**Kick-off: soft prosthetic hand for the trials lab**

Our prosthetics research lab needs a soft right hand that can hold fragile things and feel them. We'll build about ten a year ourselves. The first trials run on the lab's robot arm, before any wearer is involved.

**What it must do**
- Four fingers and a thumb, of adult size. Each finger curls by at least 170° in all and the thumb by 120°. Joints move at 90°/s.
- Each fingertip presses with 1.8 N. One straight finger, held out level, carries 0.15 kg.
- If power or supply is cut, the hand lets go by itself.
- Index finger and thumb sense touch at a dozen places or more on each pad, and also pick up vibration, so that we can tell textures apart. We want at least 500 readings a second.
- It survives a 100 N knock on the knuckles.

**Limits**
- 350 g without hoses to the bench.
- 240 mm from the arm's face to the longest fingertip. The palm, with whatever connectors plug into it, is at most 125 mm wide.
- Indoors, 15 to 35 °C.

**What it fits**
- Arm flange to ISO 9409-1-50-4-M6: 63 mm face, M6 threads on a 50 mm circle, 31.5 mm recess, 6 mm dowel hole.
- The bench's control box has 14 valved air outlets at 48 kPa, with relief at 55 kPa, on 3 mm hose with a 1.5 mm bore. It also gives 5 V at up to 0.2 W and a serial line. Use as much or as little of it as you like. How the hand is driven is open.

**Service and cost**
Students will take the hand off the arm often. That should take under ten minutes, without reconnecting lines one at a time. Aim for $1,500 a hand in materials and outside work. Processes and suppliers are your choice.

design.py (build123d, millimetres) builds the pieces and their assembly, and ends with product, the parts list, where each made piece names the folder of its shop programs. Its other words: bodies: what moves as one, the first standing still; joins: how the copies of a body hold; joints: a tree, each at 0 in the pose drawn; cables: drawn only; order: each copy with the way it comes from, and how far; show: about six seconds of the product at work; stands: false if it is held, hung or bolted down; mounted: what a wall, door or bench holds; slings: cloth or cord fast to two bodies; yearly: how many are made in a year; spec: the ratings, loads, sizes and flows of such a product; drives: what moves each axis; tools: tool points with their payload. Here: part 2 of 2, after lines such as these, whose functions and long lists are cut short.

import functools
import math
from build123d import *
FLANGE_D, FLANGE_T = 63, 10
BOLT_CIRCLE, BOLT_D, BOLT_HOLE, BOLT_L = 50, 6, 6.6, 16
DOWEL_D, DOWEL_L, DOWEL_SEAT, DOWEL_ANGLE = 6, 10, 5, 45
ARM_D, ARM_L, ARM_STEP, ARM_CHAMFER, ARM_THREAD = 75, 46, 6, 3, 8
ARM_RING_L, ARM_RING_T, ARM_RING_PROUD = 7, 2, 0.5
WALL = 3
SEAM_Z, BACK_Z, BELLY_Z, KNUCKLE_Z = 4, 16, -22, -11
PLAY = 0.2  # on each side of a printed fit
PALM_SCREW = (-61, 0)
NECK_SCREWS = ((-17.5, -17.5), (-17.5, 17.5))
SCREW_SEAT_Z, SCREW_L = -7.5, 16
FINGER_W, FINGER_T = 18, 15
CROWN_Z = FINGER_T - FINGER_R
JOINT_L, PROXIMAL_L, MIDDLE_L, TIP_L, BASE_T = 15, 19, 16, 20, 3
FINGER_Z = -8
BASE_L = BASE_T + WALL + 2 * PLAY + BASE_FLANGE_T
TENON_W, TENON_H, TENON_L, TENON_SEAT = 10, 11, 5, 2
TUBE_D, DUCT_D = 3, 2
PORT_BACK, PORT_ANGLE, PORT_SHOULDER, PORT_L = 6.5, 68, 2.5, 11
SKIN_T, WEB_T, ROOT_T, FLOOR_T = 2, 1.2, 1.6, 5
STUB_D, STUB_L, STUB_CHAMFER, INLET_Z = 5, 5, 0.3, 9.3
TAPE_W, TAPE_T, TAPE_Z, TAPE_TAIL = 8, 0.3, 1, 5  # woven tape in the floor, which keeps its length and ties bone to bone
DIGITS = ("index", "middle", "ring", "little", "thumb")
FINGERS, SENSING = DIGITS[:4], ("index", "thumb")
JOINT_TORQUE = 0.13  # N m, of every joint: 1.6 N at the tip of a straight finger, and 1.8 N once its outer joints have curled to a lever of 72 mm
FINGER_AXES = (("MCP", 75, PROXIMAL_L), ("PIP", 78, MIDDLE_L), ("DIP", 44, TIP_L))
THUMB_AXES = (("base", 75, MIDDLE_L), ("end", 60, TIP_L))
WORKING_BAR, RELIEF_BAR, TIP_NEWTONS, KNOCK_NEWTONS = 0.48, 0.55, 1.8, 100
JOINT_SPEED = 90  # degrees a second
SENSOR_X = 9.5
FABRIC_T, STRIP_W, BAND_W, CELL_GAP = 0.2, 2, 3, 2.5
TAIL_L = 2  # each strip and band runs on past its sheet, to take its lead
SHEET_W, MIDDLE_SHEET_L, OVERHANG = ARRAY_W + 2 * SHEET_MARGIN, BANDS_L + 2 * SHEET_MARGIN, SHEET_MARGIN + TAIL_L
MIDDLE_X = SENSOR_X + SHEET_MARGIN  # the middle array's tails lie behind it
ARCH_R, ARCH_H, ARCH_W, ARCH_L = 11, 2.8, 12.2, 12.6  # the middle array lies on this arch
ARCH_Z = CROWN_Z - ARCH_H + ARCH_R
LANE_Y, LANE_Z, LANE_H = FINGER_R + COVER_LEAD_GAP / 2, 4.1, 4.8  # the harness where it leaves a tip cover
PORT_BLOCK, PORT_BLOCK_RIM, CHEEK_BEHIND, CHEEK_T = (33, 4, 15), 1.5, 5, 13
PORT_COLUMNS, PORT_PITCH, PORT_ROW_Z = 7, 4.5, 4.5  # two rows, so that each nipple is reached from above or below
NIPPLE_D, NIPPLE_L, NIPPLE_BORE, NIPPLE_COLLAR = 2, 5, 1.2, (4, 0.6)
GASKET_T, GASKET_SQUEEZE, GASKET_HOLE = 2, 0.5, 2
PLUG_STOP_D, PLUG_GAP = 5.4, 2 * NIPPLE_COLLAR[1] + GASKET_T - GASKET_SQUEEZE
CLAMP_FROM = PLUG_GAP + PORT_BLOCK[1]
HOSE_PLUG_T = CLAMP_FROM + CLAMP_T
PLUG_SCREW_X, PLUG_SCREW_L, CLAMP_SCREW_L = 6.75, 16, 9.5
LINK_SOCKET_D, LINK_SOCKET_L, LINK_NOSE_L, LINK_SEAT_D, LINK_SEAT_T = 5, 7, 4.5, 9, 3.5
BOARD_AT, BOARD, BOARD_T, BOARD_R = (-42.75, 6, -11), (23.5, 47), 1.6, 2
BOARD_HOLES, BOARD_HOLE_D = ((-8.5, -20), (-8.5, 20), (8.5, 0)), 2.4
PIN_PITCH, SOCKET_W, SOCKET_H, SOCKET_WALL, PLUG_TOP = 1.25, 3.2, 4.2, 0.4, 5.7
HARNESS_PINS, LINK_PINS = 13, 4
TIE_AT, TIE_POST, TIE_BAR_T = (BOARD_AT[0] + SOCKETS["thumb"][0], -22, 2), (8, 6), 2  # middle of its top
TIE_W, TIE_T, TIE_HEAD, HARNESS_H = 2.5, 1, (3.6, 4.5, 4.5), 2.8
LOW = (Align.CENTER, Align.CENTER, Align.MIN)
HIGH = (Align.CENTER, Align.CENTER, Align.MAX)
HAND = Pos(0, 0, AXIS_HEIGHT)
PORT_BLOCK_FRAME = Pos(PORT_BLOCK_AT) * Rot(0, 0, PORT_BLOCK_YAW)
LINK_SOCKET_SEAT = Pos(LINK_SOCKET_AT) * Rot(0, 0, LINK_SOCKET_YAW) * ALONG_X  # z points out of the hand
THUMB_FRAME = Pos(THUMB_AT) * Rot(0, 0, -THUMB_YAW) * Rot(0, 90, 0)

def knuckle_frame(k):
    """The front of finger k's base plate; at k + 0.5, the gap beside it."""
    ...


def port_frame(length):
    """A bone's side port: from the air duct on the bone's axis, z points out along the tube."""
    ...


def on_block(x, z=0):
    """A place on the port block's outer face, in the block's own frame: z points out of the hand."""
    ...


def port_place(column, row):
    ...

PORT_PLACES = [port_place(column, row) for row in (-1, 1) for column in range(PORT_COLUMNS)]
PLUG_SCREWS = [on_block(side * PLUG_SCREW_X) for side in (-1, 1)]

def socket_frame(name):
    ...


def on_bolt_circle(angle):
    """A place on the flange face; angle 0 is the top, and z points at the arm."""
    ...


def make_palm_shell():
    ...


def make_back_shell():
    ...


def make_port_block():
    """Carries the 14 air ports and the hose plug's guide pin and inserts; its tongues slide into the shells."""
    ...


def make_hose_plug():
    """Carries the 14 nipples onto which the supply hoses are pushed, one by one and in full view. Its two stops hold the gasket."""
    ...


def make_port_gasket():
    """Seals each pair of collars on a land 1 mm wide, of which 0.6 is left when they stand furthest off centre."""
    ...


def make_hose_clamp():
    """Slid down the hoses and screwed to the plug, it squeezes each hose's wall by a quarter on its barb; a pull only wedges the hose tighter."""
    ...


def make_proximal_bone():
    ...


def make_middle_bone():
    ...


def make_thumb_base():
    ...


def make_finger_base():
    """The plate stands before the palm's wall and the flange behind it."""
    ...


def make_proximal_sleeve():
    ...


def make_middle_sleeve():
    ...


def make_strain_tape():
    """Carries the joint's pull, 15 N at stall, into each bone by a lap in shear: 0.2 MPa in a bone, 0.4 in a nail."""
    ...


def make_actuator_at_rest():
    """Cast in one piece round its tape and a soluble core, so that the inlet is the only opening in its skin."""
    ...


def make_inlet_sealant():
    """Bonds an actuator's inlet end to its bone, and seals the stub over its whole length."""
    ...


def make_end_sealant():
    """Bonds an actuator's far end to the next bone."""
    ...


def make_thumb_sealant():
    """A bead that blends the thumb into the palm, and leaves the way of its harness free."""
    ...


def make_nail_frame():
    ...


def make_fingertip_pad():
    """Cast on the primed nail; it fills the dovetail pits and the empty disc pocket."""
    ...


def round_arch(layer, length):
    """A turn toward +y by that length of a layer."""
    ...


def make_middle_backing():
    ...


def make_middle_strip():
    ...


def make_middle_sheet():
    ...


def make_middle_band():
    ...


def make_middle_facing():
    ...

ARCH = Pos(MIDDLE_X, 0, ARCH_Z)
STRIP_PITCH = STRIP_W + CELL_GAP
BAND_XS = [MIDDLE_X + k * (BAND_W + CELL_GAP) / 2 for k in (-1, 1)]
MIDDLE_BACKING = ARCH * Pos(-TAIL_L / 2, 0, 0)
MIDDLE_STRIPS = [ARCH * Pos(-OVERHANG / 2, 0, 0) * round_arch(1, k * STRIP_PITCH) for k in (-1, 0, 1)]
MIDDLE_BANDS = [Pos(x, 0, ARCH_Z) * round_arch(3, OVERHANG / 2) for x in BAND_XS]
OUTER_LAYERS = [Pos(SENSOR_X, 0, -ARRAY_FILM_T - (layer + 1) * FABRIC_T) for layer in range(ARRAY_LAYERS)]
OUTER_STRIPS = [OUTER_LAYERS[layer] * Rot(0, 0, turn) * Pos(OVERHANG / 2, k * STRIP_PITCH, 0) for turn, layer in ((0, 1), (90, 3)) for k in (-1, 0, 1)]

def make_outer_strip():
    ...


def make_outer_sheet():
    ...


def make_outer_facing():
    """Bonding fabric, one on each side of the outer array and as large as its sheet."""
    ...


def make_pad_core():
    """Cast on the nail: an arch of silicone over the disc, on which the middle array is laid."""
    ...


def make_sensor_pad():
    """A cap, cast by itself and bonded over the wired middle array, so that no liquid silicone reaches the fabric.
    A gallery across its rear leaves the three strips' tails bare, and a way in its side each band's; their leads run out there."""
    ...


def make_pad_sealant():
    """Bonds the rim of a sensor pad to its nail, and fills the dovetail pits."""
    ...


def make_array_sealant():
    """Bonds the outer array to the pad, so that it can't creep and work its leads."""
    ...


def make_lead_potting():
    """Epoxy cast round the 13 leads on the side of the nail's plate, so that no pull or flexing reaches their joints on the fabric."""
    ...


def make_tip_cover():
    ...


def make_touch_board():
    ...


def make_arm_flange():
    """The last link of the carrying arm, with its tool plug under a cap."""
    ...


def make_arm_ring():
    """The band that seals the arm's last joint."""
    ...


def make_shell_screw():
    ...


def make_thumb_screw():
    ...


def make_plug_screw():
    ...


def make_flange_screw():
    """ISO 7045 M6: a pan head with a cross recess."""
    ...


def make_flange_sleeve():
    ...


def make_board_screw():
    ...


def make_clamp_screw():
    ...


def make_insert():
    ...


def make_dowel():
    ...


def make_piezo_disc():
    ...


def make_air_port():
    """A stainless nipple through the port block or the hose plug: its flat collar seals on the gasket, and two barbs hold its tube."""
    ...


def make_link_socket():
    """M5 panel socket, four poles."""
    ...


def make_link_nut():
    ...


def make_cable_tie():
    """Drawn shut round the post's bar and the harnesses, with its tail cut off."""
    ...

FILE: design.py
def board_socket(pins):
    """1.25 mm wire-to-board header with a keyway."""
    length = (pins - 1) * PIN_PITCH + 3
    with BuildPart() as socket:
        Box(length, SOCKET_W, SOCKET_H, align=LOW)
        add(board_plug(pins, grip=0.02), mode=Mode.SUBTRACT)
    return socket.part


def board_plug(pins, grip=0):
    length = (pins - 1) * PIN_PITCH + 3
    with BuildPart() as plug:
        with Locations((0, 0, PLUG_TOP)):
            Box(length, SOCKET_W, PLUG_TOP - SOCKET_H, align=HIGH)
            Box(length - 2 * SOCKET_WALL, SOCKET_W - 2 * (SOCKET_WALL + grip), SOCKET_H, align=HIGH)
            with Locations((0, SOCKET_W / 4, 0)):
                Box(2 * PIN_PITCH, SOCKET_W / 2, SOCKET_H, align=HIGH)
    return plug.part


def make_harness_socket():
    return board_socket(HARNESS_PINS)


def make_harness_plug():
    return board_plug(HARNESS_PINS)


def make_link_header():
    return board_socket(LINK_PINS)


def make_link_plug():
    return board_plug(LINK_PINS)


# ---------------------------------------------------------------- the chain of each digit
# Column and row of each joint's port in the block
PORTS = {
    "middle DIP": (0, 1), "middle PIP": (1, 1), "little DIP": (2, 1), "little PIP": (3, 1), "ring DIP": (4, 1), "ring PIP": (5, 1), "thumb base": (6, 1),
    "ring MCP": (0, -1), "middle MCP": (1, -1), "index MCP": (2, -1), "index DIP": (3, -1), "index PIP": (4, -1), "thumb end": (5, -1), "little MCP": (6, -1),
}


def lay_out():
    """Each joint from the palm out: its frames in the hand, and the copies before, in and beyond it."""
    axes, counts = {}, {}

    def copy(piece):
        counts[piece] = counts.get(piece, 0) + 1
        return f"{piece}-{counts[piece]}"

    for k, digit in enumerate(DIGITS):
        thumb = digit == "thumb"
        start = THUMB_FRAME * Pos(MIDDLE_L, 0, 0) if thumb else knuckle_frame(k)
        body, before = "palm", copy("Thumb base" if thumb else "Finger base")
        for label, full, length in THUMB_AXES if thumb else FINGER_AXES:
            name = f"{digit} {label}"
            kind = {PROXIMAL_L: "Proximal", MIDDLE_L: "Middle"}.get(length)
            axes[name] = axis = dict(
                digit=digit, on=body, full=full, length=length, start=start, end=start * Pos(JOINT_L, 0, 0),
                before=before, inlet=copy("Inlet sealant"), actuator=copy("Actuator at rest"), tape=copy("Strain tape"), outlet=copy("End sealant"),
                bone=copy(f"{kind} bone" if kind else "Nail frame"), sleeve=copy(f"{kind} sleeve") if kind else None)
            start, body, before = axis["end"] * Pos(length, 0, 0), name, axis["bone"]
    return axes


AXES = lay_out()
TIPS = {axis["digit"]: name for name, axis in AXES.items() if axis["length"] == TIP_L}
SENSOR_TIPS = [HAND * AXES[TIPS[digit]]["end"] for digit in SENSING]
PLAIN_TIPS = [HAND * AXES[name]["end"] for digit, name in TIPS.items() if digit not in SENSING]


def places(end, **match):
    return [HAND * axis[end] for axis in AXES.values() if all(axis[k] == v for k, v in match.items())]


if __name__ == "__main__":
    shell_screw, insert, flange_screw, board_screw = make_shell_screw(), make_insert(), make_flange_screw(), make_board_screw()
    plug_screw, air_port, disc, harness_socket, harness_plug = make_plug_screw(), make_air_port(), make_piezo_disc(), make_harness_socket(), make_harness_plug()
    thumb_screw_at = HAND * THUMB_FRAME * Pos(-TENON_L, 0, TENON_H / 2) * Rot(0, -90, 0)
    block_at, link_socket_at = HAND * PORT_BLOCK_FRAME, HAND * LINK_SOCKET_SEAT
    assembly = Compound(children=[
        HAND * make_palm_shell(),  # Palm shell-1
        HAND * make_back_shell(),  # Back shell-1
        *[HAND * Pos(*at, SCREW_SEAT_Z) * Rot(180, 0, 0) * shell_screw for at in (PALM_SCREW, *NECK_SCREWS)],  # Shell screw
        *[HAND * Pos(*at, SEAM_Z) * Rot(180, 0, 0) * insert for at in (PALM_SCREW, *NECK_SCREWS)],  # Insert
        HAND * make_arm_flange(),  # Arm flange-1
        HAND * make_arm_ring(),  # Arm ring-1
        *[HAND * Pos(-FLANGE_T, 0, 0) * on_bolt_circle(a) * Rot(180, 0, 0) * flange_screw for a in (0, 180)],  # Flange screw
        *[HAND * on_bolt_circle(a) * make_flange_sleeve() for a in (0, 180)],  # Flange sleeve
        HAND * on_bolt_circle(180 + DOWEL_ANGLE) * Pos(0, 0, -DOWEL_SEAT) * make_dowel(),  # Dowel-1
        *[HAND * knuckle_frame(k) * make_finger_base() for k in range(len(FINGERS))],  # Finger base
        HAND * THUMB_FRAME * make_thumb_base(),  # Thumb base-1
        HAND * THUMB_FRAME * make_thumb_sealant(),  # Thumb sealant-1
        thumb_screw_at * insert,  # Insert-4
        thumb_screw_at * Pos(0, 0, TENON_SEAT) * make_thumb_screw(),  # Thumb screw-1
        *[at * make_actuator_at_rest() for at in places("start")],  # Actuator at rest
        *[at * make_strain_tape() for at in places("start")],  # Strain tape
        *[at * make_inlet_sealant() for at in places("start")],  # Inlet sealant
        *[at * make_end_sealant() for at in places("end")],  # End sealant
        *[at * make_proximal_bone() for at in places("end", length=PROXIMAL_L)],  # Proximal bone
        *[at * make_proximal_sleeve() for at in places("end", length=PROXIMAL_L)],  # Proximal sleeve
        *[at * make_middle_bone() for at in places("end", length=MIDDLE_L)],  # Middle bone
        *[at * make_middle_sleeve() for at in [*places("end", length=MIDDLE_L), HAND * THUMB_FRAME]],  # Middle sleeve
        *[at * make_nail_frame() for at in places("end", length=TIP_L)],  # Nail frame
        *[at * make_fingertip_pad() for at in PLAIN_TIPS],  # Fingertip pad
        *[at * Pos(SENSOR_X, 0, CROWN_Z) * disc for at in SENSOR_TIPS],  # Piezo disc
        *[at * make_pad_core() for at in SENSOR_TIPS],  # Pad core
        *[at * MIDDLE_BACKING * make_middle_backing() for at in SENSOR_TIPS],  # Middle backing
        *[at * place * make_middle_strip() for at in SENSOR_TIPS for place in MIDDLE_STRIPS],  # Middle strip
        *[at * ARCH * make_middle_sheet() for at in SENSOR_TIPS],  # Middle sheet
        *[at * place * make_middle_band() for at in SENSOR_TIPS for place in MIDDLE_BANDS],  # Middle band
        *[at * ARCH * make_middle_facing() for at in SENSOR_TIPS],  # Middle facing
        *[at * make_pad_sealant() for at in SENSOR_TIPS],  # Pad sealant
        *[at * make_sensor_pad() for at in SENSOR_TIPS],  # Sensor pad
        *[at * Pos(SENSOR_X, 0, 0) * make_array_sealant() for at in SENSOR_TIPS],  # Array sealant
        *[at * place * make_outer_strip() for at in SENSOR_TIPS for place in OUTER_STRIPS],  # Outer strip
        *[at * OUTER_LAYERS[2] * make_outer_sheet() for at in SENSOR_TIPS],  # Outer sheet
        *[at * OUTER_LAYERS[layer] * make_outer_facing() for at in SENSOR_TIPS for layer in (0, -1)],  # Outer facing
        *[at * make_lead_potting() for at in SENSOR_TIPS],  # Lead potting
        *[at * make_tip_cover() for at in SENSOR_TIPS],  # Tip cover
        block_at * make_port_block(),  # Port block-1
        *[block_at * place * air_port for place in PORT_PLACES],  # Air port
        *[block_at * place * insert for place in PLUG_SCREWS],  # Insert
        block_at * make_hose_plug(),  # Hose plug-1
        *[block_at * place * Pos(0, 0, PLUG_GAP) * Rot(180, 0, 0) * air_port for place in PORT_PLACES],  # Air port
        block_at * on_block(0) * Pos(0, 0, (PLUG_GAP - GASKET_T) / 2) * make_port_gasket(),  # Port gasket-1
        block_at * make_hose_clamp(),  # Hose clamp-1
        block_at * on_block(0) * Pos(0, 0, HOSE_PLUG_T) * make_clamp_screw(),  # Clamp screw-1
        *[block_at * place * Pos(0, 0, HOSE_PLUG_T) * plug_screw for place in PLUG_SCREWS],  # Plug screw
        link_socket_at * make_link_socket(),  # Link socket-1
        link_socket_at * Pos(0, 0, -LINK_SEAT_T) * Rot(180, 0, 30) * make_link_nut(),  # Link nut-1
        HAND * Pos(BOARD_AT) * make_touch_board(),  # Touch board-1
        *[HAND * Pos(BOARD_AT) * Pos(*at, BOARD_T) * board_screw for at in BOARD_HOLES],  # Board screw
        *[HAND * socket_frame(digit) * harness_socket for digit in SENSING],  # Harness socket
        *[HAND * socket_frame(digit) * harness_plug for digit in SENSING],  # Harness plug
        HAND * socket_frame("link") * make_link_header(),  # Link header-1
        HAND * socket_frame("link") * make_link_plug(),  # Link plug-1
        HAND * Pos(TIE_AT) * make_cable_tie(),  # Cable tie-1
    ])


# ---------------------------------------------------------------- the product
RED, BLACK, PALE, PINK, TUBE = "#e2323c plastic", "#18181a matt plastic", "#ead9dc rubber", "#e59ab0 rubber", "#e4e2e8 rubber"
ARM = "UR5 arm, last link with tool flange ISO 9409-1-50-4-M6"


def made(name, material, finish, **more):
    return name, {"folder": name.lower().replace(" ", "_"), "material": material, "finish": finish, **more}


def thread(male, d, pitch, start, end):
    return {"male": male, "d": d, "pitch": pitch, "from": list(start), "to": list(end)}


def numbered(piece, first, count):
    return [f"{piece}-{first + k + 1}" for k in range(count)]


pieces = dict([
    made("Palm shell", "PA12", BLACK), made("Back shell", "PA12", BLACK), made("Port block", "PA12", BLACK), made("Hose plug", "PA12", BLACK), made("Hose clamp", "PA12", BLACK),
    made("Port gasket", "silicone", TUBE, flexible=True),  # sheet, Shore 30A
    *[made(name, "PLA", RED) for name in ("Finger base", "Thumb base", "Proximal bone", "Middle bone", "Nail frame")],
    made("Actuator at rest", "silicone", PALE, flexible=True),
    made("Strain tape", "fabric", "#f0ece4 fabric"),  # woven cotton
    *[made(name, "silicone", PINK) for name in ("Proximal sleeve", "Middle sleeve", "Fingertip pad", "Pad core", "Sensor pad")],
    *[made(name, "fabric", "#b8a070 fabric") for name in ("Middle strip", "Middle band", "Outer strip")],  # silver-plated knit
    *[made(name, "fabric", "#3a3a3c fabric") for name in ("Middle sheet", "Outer sheet")],  # piezoresistive knit
    *[made(name, "fabric", "#e8e8ea fabric") for name in ("Middle backing", "Middle facing", "Outer facing")],  # fusible bonding fabric
    made("Tip cover", "fabric", "#141416 fabric"),
    made("Touch board", "FR4", "green plastic"),
])
pieces.update({
    "Inlet sealant": {"bought": "RTV silicone adhesive sealant, dispensed ring", "material": "silicone", "finish": PALE, "grams": 0.2},
    "End sealant": {"bought": "RTV silicone adhesive sealant, dispensed film", "material": "silicone", "finish": PALE, "grams": 0.2},
    "Pad sealant": {"bought": "RTV silicone adhesive sealant, dispensed bead", "material": "silicone", "finish": PINK, "grams": 0.1},
    "Array sealant": {"bought": "RTV silicone adhesive sealant, spread thin", "material": "silicone", "finish": PINK, "grams": 0.03},
    "Thumb sealant": {"bought": "RTV silicone adhesive sealant, dispensed fillet", "material": "silicone", "finish": PALE, "grams": 0.3},
    "Lead potting": {"bought": "two-part epoxy adhesive, dispensed bead", "finish": "#e6e2e0 plastic", "grams": 0.05},
    "Shell screw": {"bought": "ISO4762 M3x16", "finish": "blackened steel"},
    "Thumb screw": {"bought": "ISO4762 M3x6"},
    "Plug screw": {"bought": "ISO4762 M3x16", "finish": "blackened steel"},
    "Flange screw": {"bought": "ISO7045 M6x16", "finish": "chrome"},
    "Flange sleeve": {"bought": "spacer sleeve 9 x 6.6 x 10 for M6, steel", "material": "free-cutting steel 11SMnPb30", "finish": "zinc steel", "grams": 2.3},
    "Board screw": {"bought": "TAPPING 2.2x6.5"},
    "Clamp screw": {"bought": "TAPPING 2.2x9.5"},
    "Insert": {"bought": "INSERT M3x4"},
    "Dowel": {"bought": "ISO2338 6x10"},
    "Arm ring": {"bought": ARM, "material": "rubber", "finish": "black rubber", "grams": 5},
    "Arm flange": {"bought": ARM, "material": "aluminium 6061-T6", "finish": "aluminium", "grams": 190,
                   "threads": [thread(False, BOLT_D, 1, on_bolt_circle(a).position, (on_bolt_circle(a) * Pos(0, 0, ARM_THREAD)).position) for a in range(0, 360, 90)]},
    "Piezo disc": {"bought": "piezoelectric disc 10 mm, ceramic on brass", "material": "brass C260", "finish": "brass", "grams": 0.2},
    "Air port": {"bought": "hose nipple 2 mm with flat collar, barbed for 1.5 mm bore, stainless, 1 bar", "material": "stainless steel 304", "finish": "stainless steel", "grams": 0.2},
    "Link socket": {"bought": "circular connector M5 A, 4 pins, panel, front mount, 60 V, 1 A", "material": "brass C360", "finish": "nickel", "grams": 1.5,
                    "threads": [thread(True, LINK_SOCKET_D, 0.5, (0, 0, 0), (0, 0, -LINK_SOCKET_L))]},
    "Link nut": {"bought": "panel nut M5x0.5", "material": "brass C360", "finish": "nickel", "grams": 0.3, "threads": [thread(False, LINK_SOCKET_D, 0.5, (0, 0, 0), (0, 0, 1.8))]},
    "Harness socket": {"bought": "Molex PicoBlade 53047-1310 header, 13 pins, 1 A", "material": "PA6", "finish": "ivory plastic", "grams": 0.4},
    "Harness plug": {"bought": "Molex PicoBlade 51021-1300 plug, 13 pins, 1 A", "material": "PA6", "finish": "white plastic", "grams": 0.3},
    "Link header": {"bought": "Molex PicoBlade 53047-0410 header, 4 pins, 1 A", "material": "PA6", "finish": "ivory plastic", "grams": 0.15},
    "Cable tie": {"bought": "cable tie 100 x 2.5, 80 N", "material": "PA6", "finish": "white plastic", "grams": 0.1},
    "Link plug": {"bought": "Molex PicoBlade 51021-0400 plug, 4 pins, 1 A", "material": "PA6", "finish": "white plastic", "grams": 0.1},
})


def point(frame, *at):
    return [round(v, 2) for v in (frame * Pos(*at)).position]


def way(frame, *along):
    return [round(v, 4) for v in ((frame * Pos(*along)).position - frame.position).normalized()]


def put(copies, frame, *along, travel=12, **more):
    return {"put": [copies] if isinstance(copies, str) else list(copies), "from": way(frame, *along), "travel": travel, **more}


def poured(copy):
    return {"put": [copy], "in_place": "poured"}


bodies, joins, joints, slings, drives, flows = {"palm": ["Palm shell-1"]}, [], [], [], [], []


def sensing_tip(n, name):
    """Lists the three sensor layers of the n-th sensing tip, and gives the steps that build them on its nail."""
    nail, frame = AXES[name]["bone"], HAND * AXES[name]["end"]
    disc, core, backing, middle_sheet, facing, film, pad, array_film, outer_sheet, potting, cover = (f"{piece}-{n + 1}" for piece in (
        "Piezo disc", "Pad core", "Middle backing", "Middle sheet", "Middle facing", "Pad sealant", "Sensor pad", "Array sealant", "Outer sheet", "Lead potting", "Tip cover"))
    strips, bands, outer, (under, over) = numbered("Middle strip", 3 * n, 3), numbered("Middle band", 2 * n, 2), numbered("Outer strip", 6 * n, 6), numbered("Outer facing", 2 * n, 2)
    bodies[name] += [disc, core, backing, *strips, middle_sheet, *bands, facing, film, pad, array_film, under, *outer, outer_sheet, over, potting, cover]
    joins.extend([[core, nail, "overmould"], *([a, b, "glue"] for a, b in ((disc, nail), (film, nail), (pad, film), (pad, array_film), (under, array_film), (potting, nail), (cover, nail), (cover, over)))])
    # Each bonding fabric is fused to the backs of its strips and, between them, to the sheet; the crossings stay in dry contact
    for fabric, held in ((backing, [*strips, middle_sheet]), (facing, [*bands, middle_sheet]), (under, [*outer[:3], outer_sheet]), (over, [*outer[3:], outer_sheet])):
        joins.extend([copy, fabric, "glue"] for copy in held)
    lay = lambda *layers: [put(copies, frame, 0, 0, -1) for copies in layers]
    # The leads are stuck to the bare tails with silver epoxy, and tested, before the pad goes on; all are potted on the nail before the cover shuts them in
    return [*lay(disc, core, backing, strips, middle_sheet, bands, facing), poured(film), *lay(pad), poured(array_film),
            *lay(under, outer[:3], outer_sheet, outer[3:], over), poured(potting), put(cover, frame, 1, 0, 0, travel=TIP_L)]


# Each digit is bonded from its base out in a straight jig: the tapes' tails, stiffened with cyanoacrylate, with epoxy, and the primed end plates with silicone sealant.
thumb_sleeve = f"Middle sleeve-{len(DIGITS) + 1}"
link_groups = [{"group": "thumb root", "steps": [{"put": ["Thumb base-1"]}, put("Insert-4", THUMB_FRAME, -1, 0, 0), put(thumb_sleeve, THUMB_FRAME, 0, 0, 1, travel=FINGER_T)]}]
digit_steps = {digit: [{"put": [f"Finger base-{k + 1}" if digit in FINGERS else "@thumb root"]}] for k, digit in enumerate(DIGITS)}
plain_pads = iter(numbered("Fingertip pad", 0, len(PLAIN_TIPS)))
for name, axis in AXES.items():
    start, end = HAND * axis["start"], HAND * axis["end"]
    bodies[name] = [axis["bone"], axis["outlet"]]
    bodies[axis["on"]] += [axis["inlet"], axis["actuator"], axis["tape"]]
    joins += [[axis[a], axis[b], "glue"] for a, b in (("before", "inlet"), ("inlet", "actuator"), ("actuator", "outlet"), ("outlet", "bone"), ("before", "tape"), ("tape", "bone"))]
    joins.append([axis["actuator"], axis["tape"], "overmould"])
    slings.append([axis["tape"], axis["on"], name])
    if axis["sleeve"] or axis["digit"] not in SENSING:
        cast_on = axis["sleeve"] or next(plain_pads)
        bodies[name].append(cast_on)
        joins.append([cast_on, axis["bone"], "overmould"])
        finishing = [put(cast_on, end, 0, 0, 1 if axis["sleeve"] else -1, travel=FINGER_T)]
    else:
        finishing = sensing_tip(SENSING.index(axis["digit"]), name)
    link_groups.append({"group": f"{name} link", "steps": [{"put": [axis["bone"]]}, *finishing]})
    link_groups.append({"group": f"{name} joint", "steps": [{"put": [axis["tape"]]}, put(axis["actuator"], start, 1, 0, 0, travel=JOINT_L + 2 * TAPE_TAIL)]})
    digit_steps[axis["digit"]] += [poured(axis["inlet"]), put(f"@{name} joint", start, 1, 0, 0), poured(axis["outlet"]), put(f"@{name} link", end, 1, 0, 0)]
    # A joint has no pin: its floor bends in an arc along the tape
    joints.append({"name": name, "type": "hinge", "on": axis["on"], "moves": name, "at": point(start, JOINT_L / 2, 0, FLOOR_T), "axis": way(start, 0, 1, 0),
                   "range": [0, axis["full"]], "flexes": axis["actuator"]})
    drives.append({"joint": name, "by": [axis["actuator"], axis["bone"]], "rated": JOINT_TORQUE, "peak": round(JOINT_TORQUE * RELIEF_BAR / WORKING_BAR, 3), "speed": JOINT_SPEED})
    flows.append({"of": "air", "bar": WORKING_BAR, "in": point(start, 1 - STUB_L, 0, INLET_Z), "out": point(end, -2, 0, INLET_Z), "bore": 1})

air_ports, plug_ports = (numbered("Air port", first, len(PORTS)) for first in (0, len(PORTS)))
shell_inserts, block_inserts = numbered("Insert", 0, 3), numbered("Insert", 4, 2)
sockets, plugs = ["Harness socket-1", "Harness socket-2", "Link header-1"], ["Harness plug-1", "Harness plug-2", "Link plug-1"]
joins += [
    [thumb_sleeve, "Thumb base-1", "overmould"], ["Thumb sealant-1", "Thumb base-1", "glue"],
    # The inserts are knurled, and melted into their holes
    ["Insert-4", "Thumb base-1", "press"], *[[insert, "Back shell-1", "press"] for insert in shell_inserts], *[[insert, "Port block-1", "press"] for insert in block_inserts],
    ["Dowel-1", "Palm shell-1", "glue"], ["Flange sleeve-1", "Back shell-1", "glue"], ["Flange sleeve-2", "Palm shell-1", "glue"],  # epoxy
    *[[port, "Port block-1", "glue"] for port in air_ports], *[[port, "Hose plug-1", "glue"] for port in plug_ports],  # epoxy
    *[[socket, "Touch board-1", "solder"] for socket in sockets],
    *[[plug, socket, "press"] for plug, socket in zip(plugs, sockets)],  # each holds by its friction latch and pulls out by hand
    ["Cable tie-1", "Palm shell-1", "tie"],
]
up, down = (HAND, 0, 0, 1), (HAND, 0, 0, -1)
order = [
    *link_groups,
    *[{"group": digit, "steps": steps} for digit, steps in digit_steps.items()],
    {"group": "ports", "steps": [{"put": ["Port block-1"]}, put(block_inserts, PORT_BLOCK_FRAME, 0, 1, 0), put(air_ports, PORT_BLOCK_FRAME, 0, 1, 0)]},
    # The hoses are threaded through the clamp and pushed onto their barbs before it is screwed down
    {"group": "plug", "steps": [{"put": ["Hose plug-1"]}, put(plug_ports, PORT_BLOCK_FRAME, 0, -1, 0), put("Hose clamp-1", PORT_BLOCK_FRAME, 0, 1, 0),
                                put("Clamp screw-1", PORT_BLOCK_FRAME, 0, 1, 0), put("Port gasket-1", PORT_BLOCK_FRAME, 0, -1, 0)]},
    {"group": "board", "steps": [{"put": ["Touch board-1"]}, put(sockets, *up)]},
    {"group": "back", "steps": [{"put": ["Back shell-1"]}, put(shell_inserts, *down), put("Flange sleeve-1", HAND, 1, 0, 0)]},
    {"put": ["Palm shell-1"]},
    put(["Dowel-1", "Flange sleeve-2"], HAND, 1, 0, 0),
    put("Link socket-1", LINK_SOCKET_SEAT, 0, 0, 1), put("Link nut-1", LINK_SOCKET_SEAT, 0, 0, -1, travel=LINK_SOCKET_L - LINK_SEAT_T + PLAY),
    put("@thumb", *down), put("Thumb screw-1", *up, travel=25), poured("Thumb sealant-1"),
    put("@board", *up, travel=25), put(numbered("Board screw", 0, len(BOARD_HOLES)), *up, travel=25),
    *[put(f"@{finger}", *up, travel=16) for finger in FINGERS],
    # The tubes are pushed onto their barbs, lower row first, as the block goes in; the back's open slots then drop over them and the index harness
    put("@ports", *up, travel=16), put(plugs, *up, travel=16), {"put": ["Cable tie-1"], "in_place": "tied"},
    # The shell, thumb and flange screws are set with medium threadlocker
    put("@back", *up, travel=30), put(numbered("Shell screw", 0, 3), *down, travel=32),
    put(["Arm flange-1", "Arm ring-1"], HAND, 1, 0, 0), put(numbered("Flange screw", 0, 2), HAND, -1, 0, 0, travel=BOLT_L + 1),
    put("@plug", PORT_BLOCK_FRAME, 0, 1, 0), put(numbered("Plug screw", 0, 2), PORT_BLOCK_FRAME, 0, 1, 0, travel=PLUG_SCREW_L + 1),
]


def grip(*flexions):
    """The angle of every joint, from those of each digit in turn."""
    return dict(zip(AXES, (angle for digit in flexions for angle in digit)))


OPEN = dict.fromkeys(AXES, 0)
PINCH = grip((56, 58, 35), (35, 15, 0), (30, 15, 0), (15, 15, 0), (32, 32))
CYLINDRICAL_GRIP = grip(*[(50, 65, 42)] * len(FINGERS), (15, 25))
TRIPOD_GRIP = grip((65, 55, 25), (65, 55, 25), (30, 15, 0), (15, 15, 0), (5, 55))


# ---------------------------------------------------------------- tubes and cables
GREY_WIRE, RED_WIRE, BLACK_WIRE = "#aab0bc plastic", "#d03028 plastic", "black plastic"
WIDEST_BEND, TUBE_SEAT = 40, 3.5
HOSE_CLEAR = HOSE_PLUG_T + 2  # the hoses run straight past the heads of the plug's screws
FREE_SPAN = 12  # the least length that hangs free between two links
WIRE_D, WIRE_PITCH = 0.6, 0.65  # 30 AWG

HARNESS_FLARE = (-9, 13, 6)  # where a harness has swung clear of the last joint
TIE_RUN, LINK_RUN, LINK_LOOP = 10, 3, 7  # straight runs before the tie and behind the socket, and the height of the link's loop


def route(d, finish, *corners, seated=(0, 0), tight=0):
    """A tube or wire along straight lines between corners (body, point), each rounded as widely as its neighbours allow, and the first tight ones at three diameters.
    Its ends run on straight as far as they are seated."""
    at = [Vector(p) for _, p in corners]
    legs = [b - a for a, b in zip(at, at[1:])]
    turns = [0, *(math.tan(math.radians(a.get_angle(b)) / 2) for a, b in zip(legs, legs[1:])), 0]
    marks = [(corners[0][0], at[0], legs[0])]
    for k in range(1, len(legs)):
        radius = min(*(legs[j].length / (turns[j] + turns[j + 1] + 1e-9) for j in (k - 1, k)), WIDEST_BEND if k > tight else 3 * d)
        marks += [(corners[k][0], at[k] + leg.normalized() * side * radius * turns[k], leg) for side, leg in ((-1, legs[k - 1]), (1, legs[k]))]
    marks.append((corners[-1][0], at[-1], legs[-1]))
    marks = [(corners[0][0], at[0] - legs[0].normalized() * seated[0], legs[0]), *marks, (corners[-1][0], at[-1] + legs[-1].normalized() * seated[1], legs[-1])]
    marks = [m for m, after in zip(marks, marks[1:]) if (after[1] - m[1]).length > (0.5 if m[0] == after[0] else FREE_SPAN)] + marks[-1:]
    return {"d": d, "finish": finish, "through": [[body, [round(v, 2) for v in p], [round(v, 3) for v in leg.normalized()]] for body, p, leg in marks]}


def abreast(corners, across, u, v):
    """The corners of one strand in a bundle that runs along these: it starts u across and v above the middle, and keeps its place."""
    at = [Vector(p) for _, p in corners]
    legs = [(b - a).normalized() for a, b in zip(at, at[1:])]
    strand = [Plane(at[0], across, legs[0]).from_local_coords((u, v))]
    for corner, leg, after in zip(at[1:], legs, legs[1:] + legs[-1:]):
        strand.append(strand[-1] + leg * (corner - strand[-1]).dot(leg + after) / leg.dot(leg + after))
    return [(body, p) for (body, _), p in zip(corners, strand)]


def in_frame(frame, corners, body="palm"):
    """Corners (x, y, z) on that body, or (x, y, z, link) where they move with another."""
    return [(c[3] if len(c) > 3 else body, point(HAND * frame, *c[:3])) for c in corners]


def in_hand(corners):
    return in_frame(Pos(), corners)


def air_tube(name, first, corners, last):
    """From a knuckle's stub, or from the side port of the bone before the joint, onto the barbs of its nipple."""
    axis = AXES[name]
    if name.endswith("MCP"):
        mouth, depth = axis["start"] * Pos(-BASE_L, 0, INLET_Z) * Rot(0, -90, 0), BASE_L - STUB_L + TUBE_SEAT
    else:
        length = AXES[axis["on"]]["length"] if axis["on"] in AXES else MIDDLE_L
        mouth, depth = axis["start"] * Pos(-length, 0, 0) * port_frame(length) * Pos(0, 0, PORT_L), PORT_L - PORT_SHOULDER - PLAY
    barb = PORT_BLOCK_FRAME * port_place(*PORTS[name]) * Pos(0, 0, -PORT_BLOCK[1] - NIPPLE_L)
    return route(TUBE_D, TUBE, *in_frame(mouth, [(0, 0, 0), (0, 0, first)], axis["on"]), *in_hand(corners), *in_frame(barb, [(0, 0, -last), (0, 0, 0)]), seated=(depth, NIPPLE_L - PLAY))


def supply_hose(column, row):
    """From its nipple on the plug through the clamp, and on in its row's bundle of seven."""
    reach, corners = HOSE_WAYS[row]
    way_out = in_frame(PORT_BLOCK_FRAME * port_place(column, row), [(0, 0, HOSE_CLEAR), (0, 0, reach)])
    middle = in_frame(PORT_BLOCK_FRAME * port_place((PORT_COLUMNS - 1) / 2, row), [(0, 0, 0), (0, 0, reach)])
    return route(TUBE_D, TUBE, *way_out, *abreast(middle + in_hand(corners), way(PORT_BLOCK_FRAME, 1, 0, 0), *(v * (TUBE_D + PLAY) for v in SEVEN[column]))[2:],
                 seated=(HOSE_CLEAR - CLAMP_FROM - PLAY, 0))


def on_arch(x, layer, along):
    """The middle of a wire that lies on a layer of the middle array, so far round the arch."""
    return tuple((Pos(x, 0, ARCH_Z) * round_arch(layer, along) * Pos(0, 0, -ARCH_R - (layer + 1) * FABRIC_T - WIRE_D / 2)).position)


def sensor_lead(digit, pin):
    """From its tail or its face of the disc, out under the cover and through the potting, along the harness, under the tie and down into its pin."""
    finish, corners, lane_x = LEADS[pin]
    u, v = (pin // 2 - HARNESS_PINS // 4) * WIRE_PITCH, (0.5 - pin % 2) * WIRE_PITCH
    tip = AXES[TIPS[digit]]["end"]
    under_cover = in_frame(tip, [*corners, *((x, LANE_Y + v, LANE_Z + u) for x in (lane_x, 0))], TIPS[digit])
    tie = in_frame(Pos(TIE_AT) * Pos(0, 0, HARNESS_H * (0.75 if digit == "index" else 0.25)), [(0, 0, 0), (0, -TIE_RUN, 0)])
    strand = abreast(tie + in_hand(HARNESS_WAYS[digit]) + in_frame(tip, [HARNESS_FLARE, (0, LANE_Y, LANE_Z)], TIPS[digit]), (1, 0, 0), u, v)
    into_plug = in_frame(socket_frame(digit), [((pin - HARNESS_PINS // 2) * PIN_PITCH, 0, PLUG_TOP + z) for z in (1.5, 0)])
    over_pin = ("palm", (strand[0][1].X, into_plug[0][1][1], strand[0][1].Z))
    return route(WIRE_D, finish, *under_cover, *strand[-2:0:-1], over_pin, *into_plug, tight=len(corners))


def link_lead(pin, finish):
    """From its pole of the socket, in a loop that lets the plug lift off, down into its pin."""
    x, y, _ = (Rot(0, 0, 90 * pin) * Pos(1, 0, 0)).position
    pole = in_frame(LINK_SOCKET_SEAT, [(x, y, -LINK_SOCKET_L), (x, y, -LINK_SOCKET_L - LINK_RUN - x), (-LINK_LOOP - x, y, -LINK_SOCKET_L - LINK_RUN - x)])
    top = pole[-1][1][2] - point(HAND * socket_frame("link"), 0, 0, 0)[2]
    return route(WIRE_D, finish, *pole, *in_frame(socket_frame("link"), [((pin - (LINK_PINS - 1) / 2) * PIN_PITCH, 0, z) for z in (top, PLUG_TOP)]))


# Each tube: how far it runs straight out of its socket, its corners, and how far straight onto its nipple
# The arches over the knuckles are the slack that the fingers take up as they close
TUBE_WAYS = {
    "index MCP": (13.5, [], 32),
    "middle MCP": (23, [], 5),
    "ring MCP": (21.5, [], 4),
    "little MCP": (5.5, [(-75, 14, -11.5)], 12),
    "index PIP": (11.5, [(-110.5, -20, 25.5), (-82.5, -22.5, 8)], 6),
    "index DIP": (16, [(-110.5, -25.5, 28), (-78.5, -24, 2)], 29),
    "middle PIP": (12.5, [(-99, -2.5, 33), (-73.5, 4, 3)], 5),
    "middle DIP": (14, [(-103, 7, 23), (-77, -4.5, 7)], 4),
    "ring PIP": (13, [(-96.5, 31.5, 24.5), (-69, 17.5, 8.5)], 6.5),
    "ring DIP": (14, [(-89.5, 33, 24.5), (-74, 16, -6)], 6),
    "little PIP": (4.5, [(-85.5, 72, 13), (-101, 37, 28.5), (-85.5, 30, 20.5), (-74.5, 23, 9)], 12.5),
    "little DIP": (19.5, [(-105, 80, 30, "little MCP"), (-97, 32.5, 26), (-81, 23, 21)], 13.5),  # a wider arch, since it crosses the swollen knuckle
    "thumb base": (10.5, [(-48.5, -47, 3)], 10),
    "thumb end": (14.5, [(-53, -62, 6.5), (-54.5, 16, 0)], 4.5),
}
# Each row's supply hoses hang from the clamp in a loop under the wrist, so that it can turn, and go on up the arm to the control box
HOSE_WAYS = {
    -1: (24, [(-38, 70, -30), (-12, 67, -50), (19, 63, -67), (ARM_L + ARM_RING_L, 48, -28)]),
    1: (35, [(-40, 84, -40), (-20, 80, -79), (20, 72, -76), (ARM_L + ARM_RING_L, 60, -34)]),
}
SEVEN = ((-1, 0), (-0.5, 0.87), (-0.5, -0.87), (0, 0), (0.5, 0.87), (0.5, -0.87), (1, 0))  # six hoses round one, in hose diameters
# The leads of a sensing tip in the order of their pins: colour, corners from where each is stuck on with silver epoxy, and where it joins the harness
TAIL_REACH = (SHEET_W + TAIL_L) / 2
COLUMN_XS = [SENSOR_X + k * STRIP_PITCH for k in (-1, 0, 1)]
ROW_TAIL_XS = [SENSOR_X + TAIL_REACH + k * WIRE_PITCH for k in (-1, 0, 1)]
STRIP_TAIL_XS = [MIDDLE_X - (MIDDLE_SHEET_L + TAIL_L) / 2 + k * WIRE_PITCH for k in (-1, 0, 1)]
LEADS = [
    *[(GREY_WIRE, [(x, TAIL_REACH, -0.5), (x, 8.8, -0.3)], x - 1.5) for x in COLUMN_XS],  # outer array, columns
    *[(GREY_WIRE, [(x, (1 - k) * STRIP_PITCH, -0.9), (x, 7.2, -0.9)], x - 3) for k, x in enumerate(ROW_TAIL_XS)],  # and rows
    *[(GREY_WIRE, [on_arch(x, 1 + (j > k), (j - 1) * STRIP_PITCH) for j in range(k, 3)], x) for k, x in enumerate(STRIP_TAIL_XS)],  # middle array, columns
    *[(GREY_WIRE, [on_arch(x, 3, TAIL_REACH)], x) for x in BAND_XS],  # and rows
    (RED_WIRE, [(9, 1.4, 6.85), (5.9, 10.1, 6.7)], 3.5),  # the disc's ceramic
    (BLACK_WIRE, [(10.7, -3.7, 6.7), (10, -1.4, 7.6), (5.9, 10, 7.3)], 3.5),  # and its brass rim
]
# Each harness's corners, from the tie on
# The index harness is 267 mm long from tie to potting, and needs 250 over the back of the swollen finger at full flexion.
# With the finger straight, its slack lies in a bow over the knuckles, above the tubes
HARNESS_WAYS = {
    "index": [(-48.5, -33, 8), (-78, -24.5, 5), (-100, -22.5, 26), (-113, -19, 26), (-104, 21, 31), (-139, 22, 29), (-149, -45, 23, "index MCP"), (-157, -54, 18, "index PIP")],
    "thumb": [(-45, -32, 1), (-49, -22, -2.5), (-49, -21.5, -22), (-50, -13.5, -48, "thumb base")],
}

# Air: 48 kPa from the control box (12 V valves, one pressure sensor a joint, relief at 55 kPa, stop button that vents all lines, so that the hand springs open)
#   -> 14 supply hoses, clamped on the nipples of the keyed plug -> gasket -> 14 nipples in the block -> one 3 x 1.5 tube to each actuator. The hand has no motors, brakes or encoders.
#   Each tube is stretched over its barbs, and sealed into its bone or stub with the joints' sealant, which is not drawn there
# 5 V, 40 mA, fused in the control box -> M5 socket -> four link leads (5 V, ground, serial out and in) -> touch board.
# Each sensing tip -> 13-pin plug on the touch board: outer array by six grey cores and middle array by five
#   (columns driven in turn, rows read over 1 kOhm), piezo disc by a red and a black one (amplifier, gain 1.51 about the board's 2.5 V mid-rail).
cables = [
    *[air_tube(name, *tube_way) for name, tube_way in TUBE_WAYS.items()],
    *[supply_hose(*port) for port in PORTS.values()],
    *[sensor_lead(digit, pin) for digit in SENSING for pin in range(HARNESS_PINS)],
    *[link_lead(pin, finish) for pin, finish in enumerate((RED_WIRE, BLACK_WIRE, GREY_WIRE, GREY_WIRE))],
]

# Each fingertip at its stall force, each actuator at the relief valve's pressure, and a knock on the knuckles
loads = [
    *[{"on": AXES[name]["bone"], "newtons": TIP_NEWTONS, "way": way(AXES[name]["end"], 0, 0, 1), "at": point(HAND * AXES[name]["end"], SENSOR_X, 0, CROWN_Z)} for name in TIPS.values()],
    *[{"in": axis["actuator"], "bar": RELIEF_BAR} for axis in AXES.values()],
    {"on": "Palm shell-1", "newtons": KNOCK_NEWTONS, "way": [0, 0, 1], "at": point(HAND * knuckle_frame(1), -BASE_T - WALL, 0, KNUCKLE_Z - FINGER_Z)},
]

product = {
    "name": "Hybrid soft prosthetic hand",
    "yearly": 10,
    "pieces": pieces, "bodies": bodies, "joins": joins, "joints": joints, "slings": slings, "drives": drives, "order": order, "cables": cables,
    # The payload is what one straight finger holds out level, with its own weight
    "tools": [{"on": AXES[name]["bone"], "at": point(HAND * AXES[name]["end"], SENSOR_X, 0, 0), "payload_kg": 0.15} for name in TIPS.values()],
    "show": [{"move": CYLINDRICAL_GRIP, "seconds": 1.5}, {"move": OPEN, "seconds": 1.2}, {"move": TRIPOD_GRIP, "seconds": 1.4}, {"move": PINCH, "seconds": 1}, {"move": PINCH, "seconds": 1}],
    "stands": False, "mounted": ["Arm flange-1"],
    "spec": {"grams": 460, "volts": 5, "watts": 0.2, "flows": flows, "loads": loads, "mates": [["Arm flange-1", "PCD 50"]]},
}
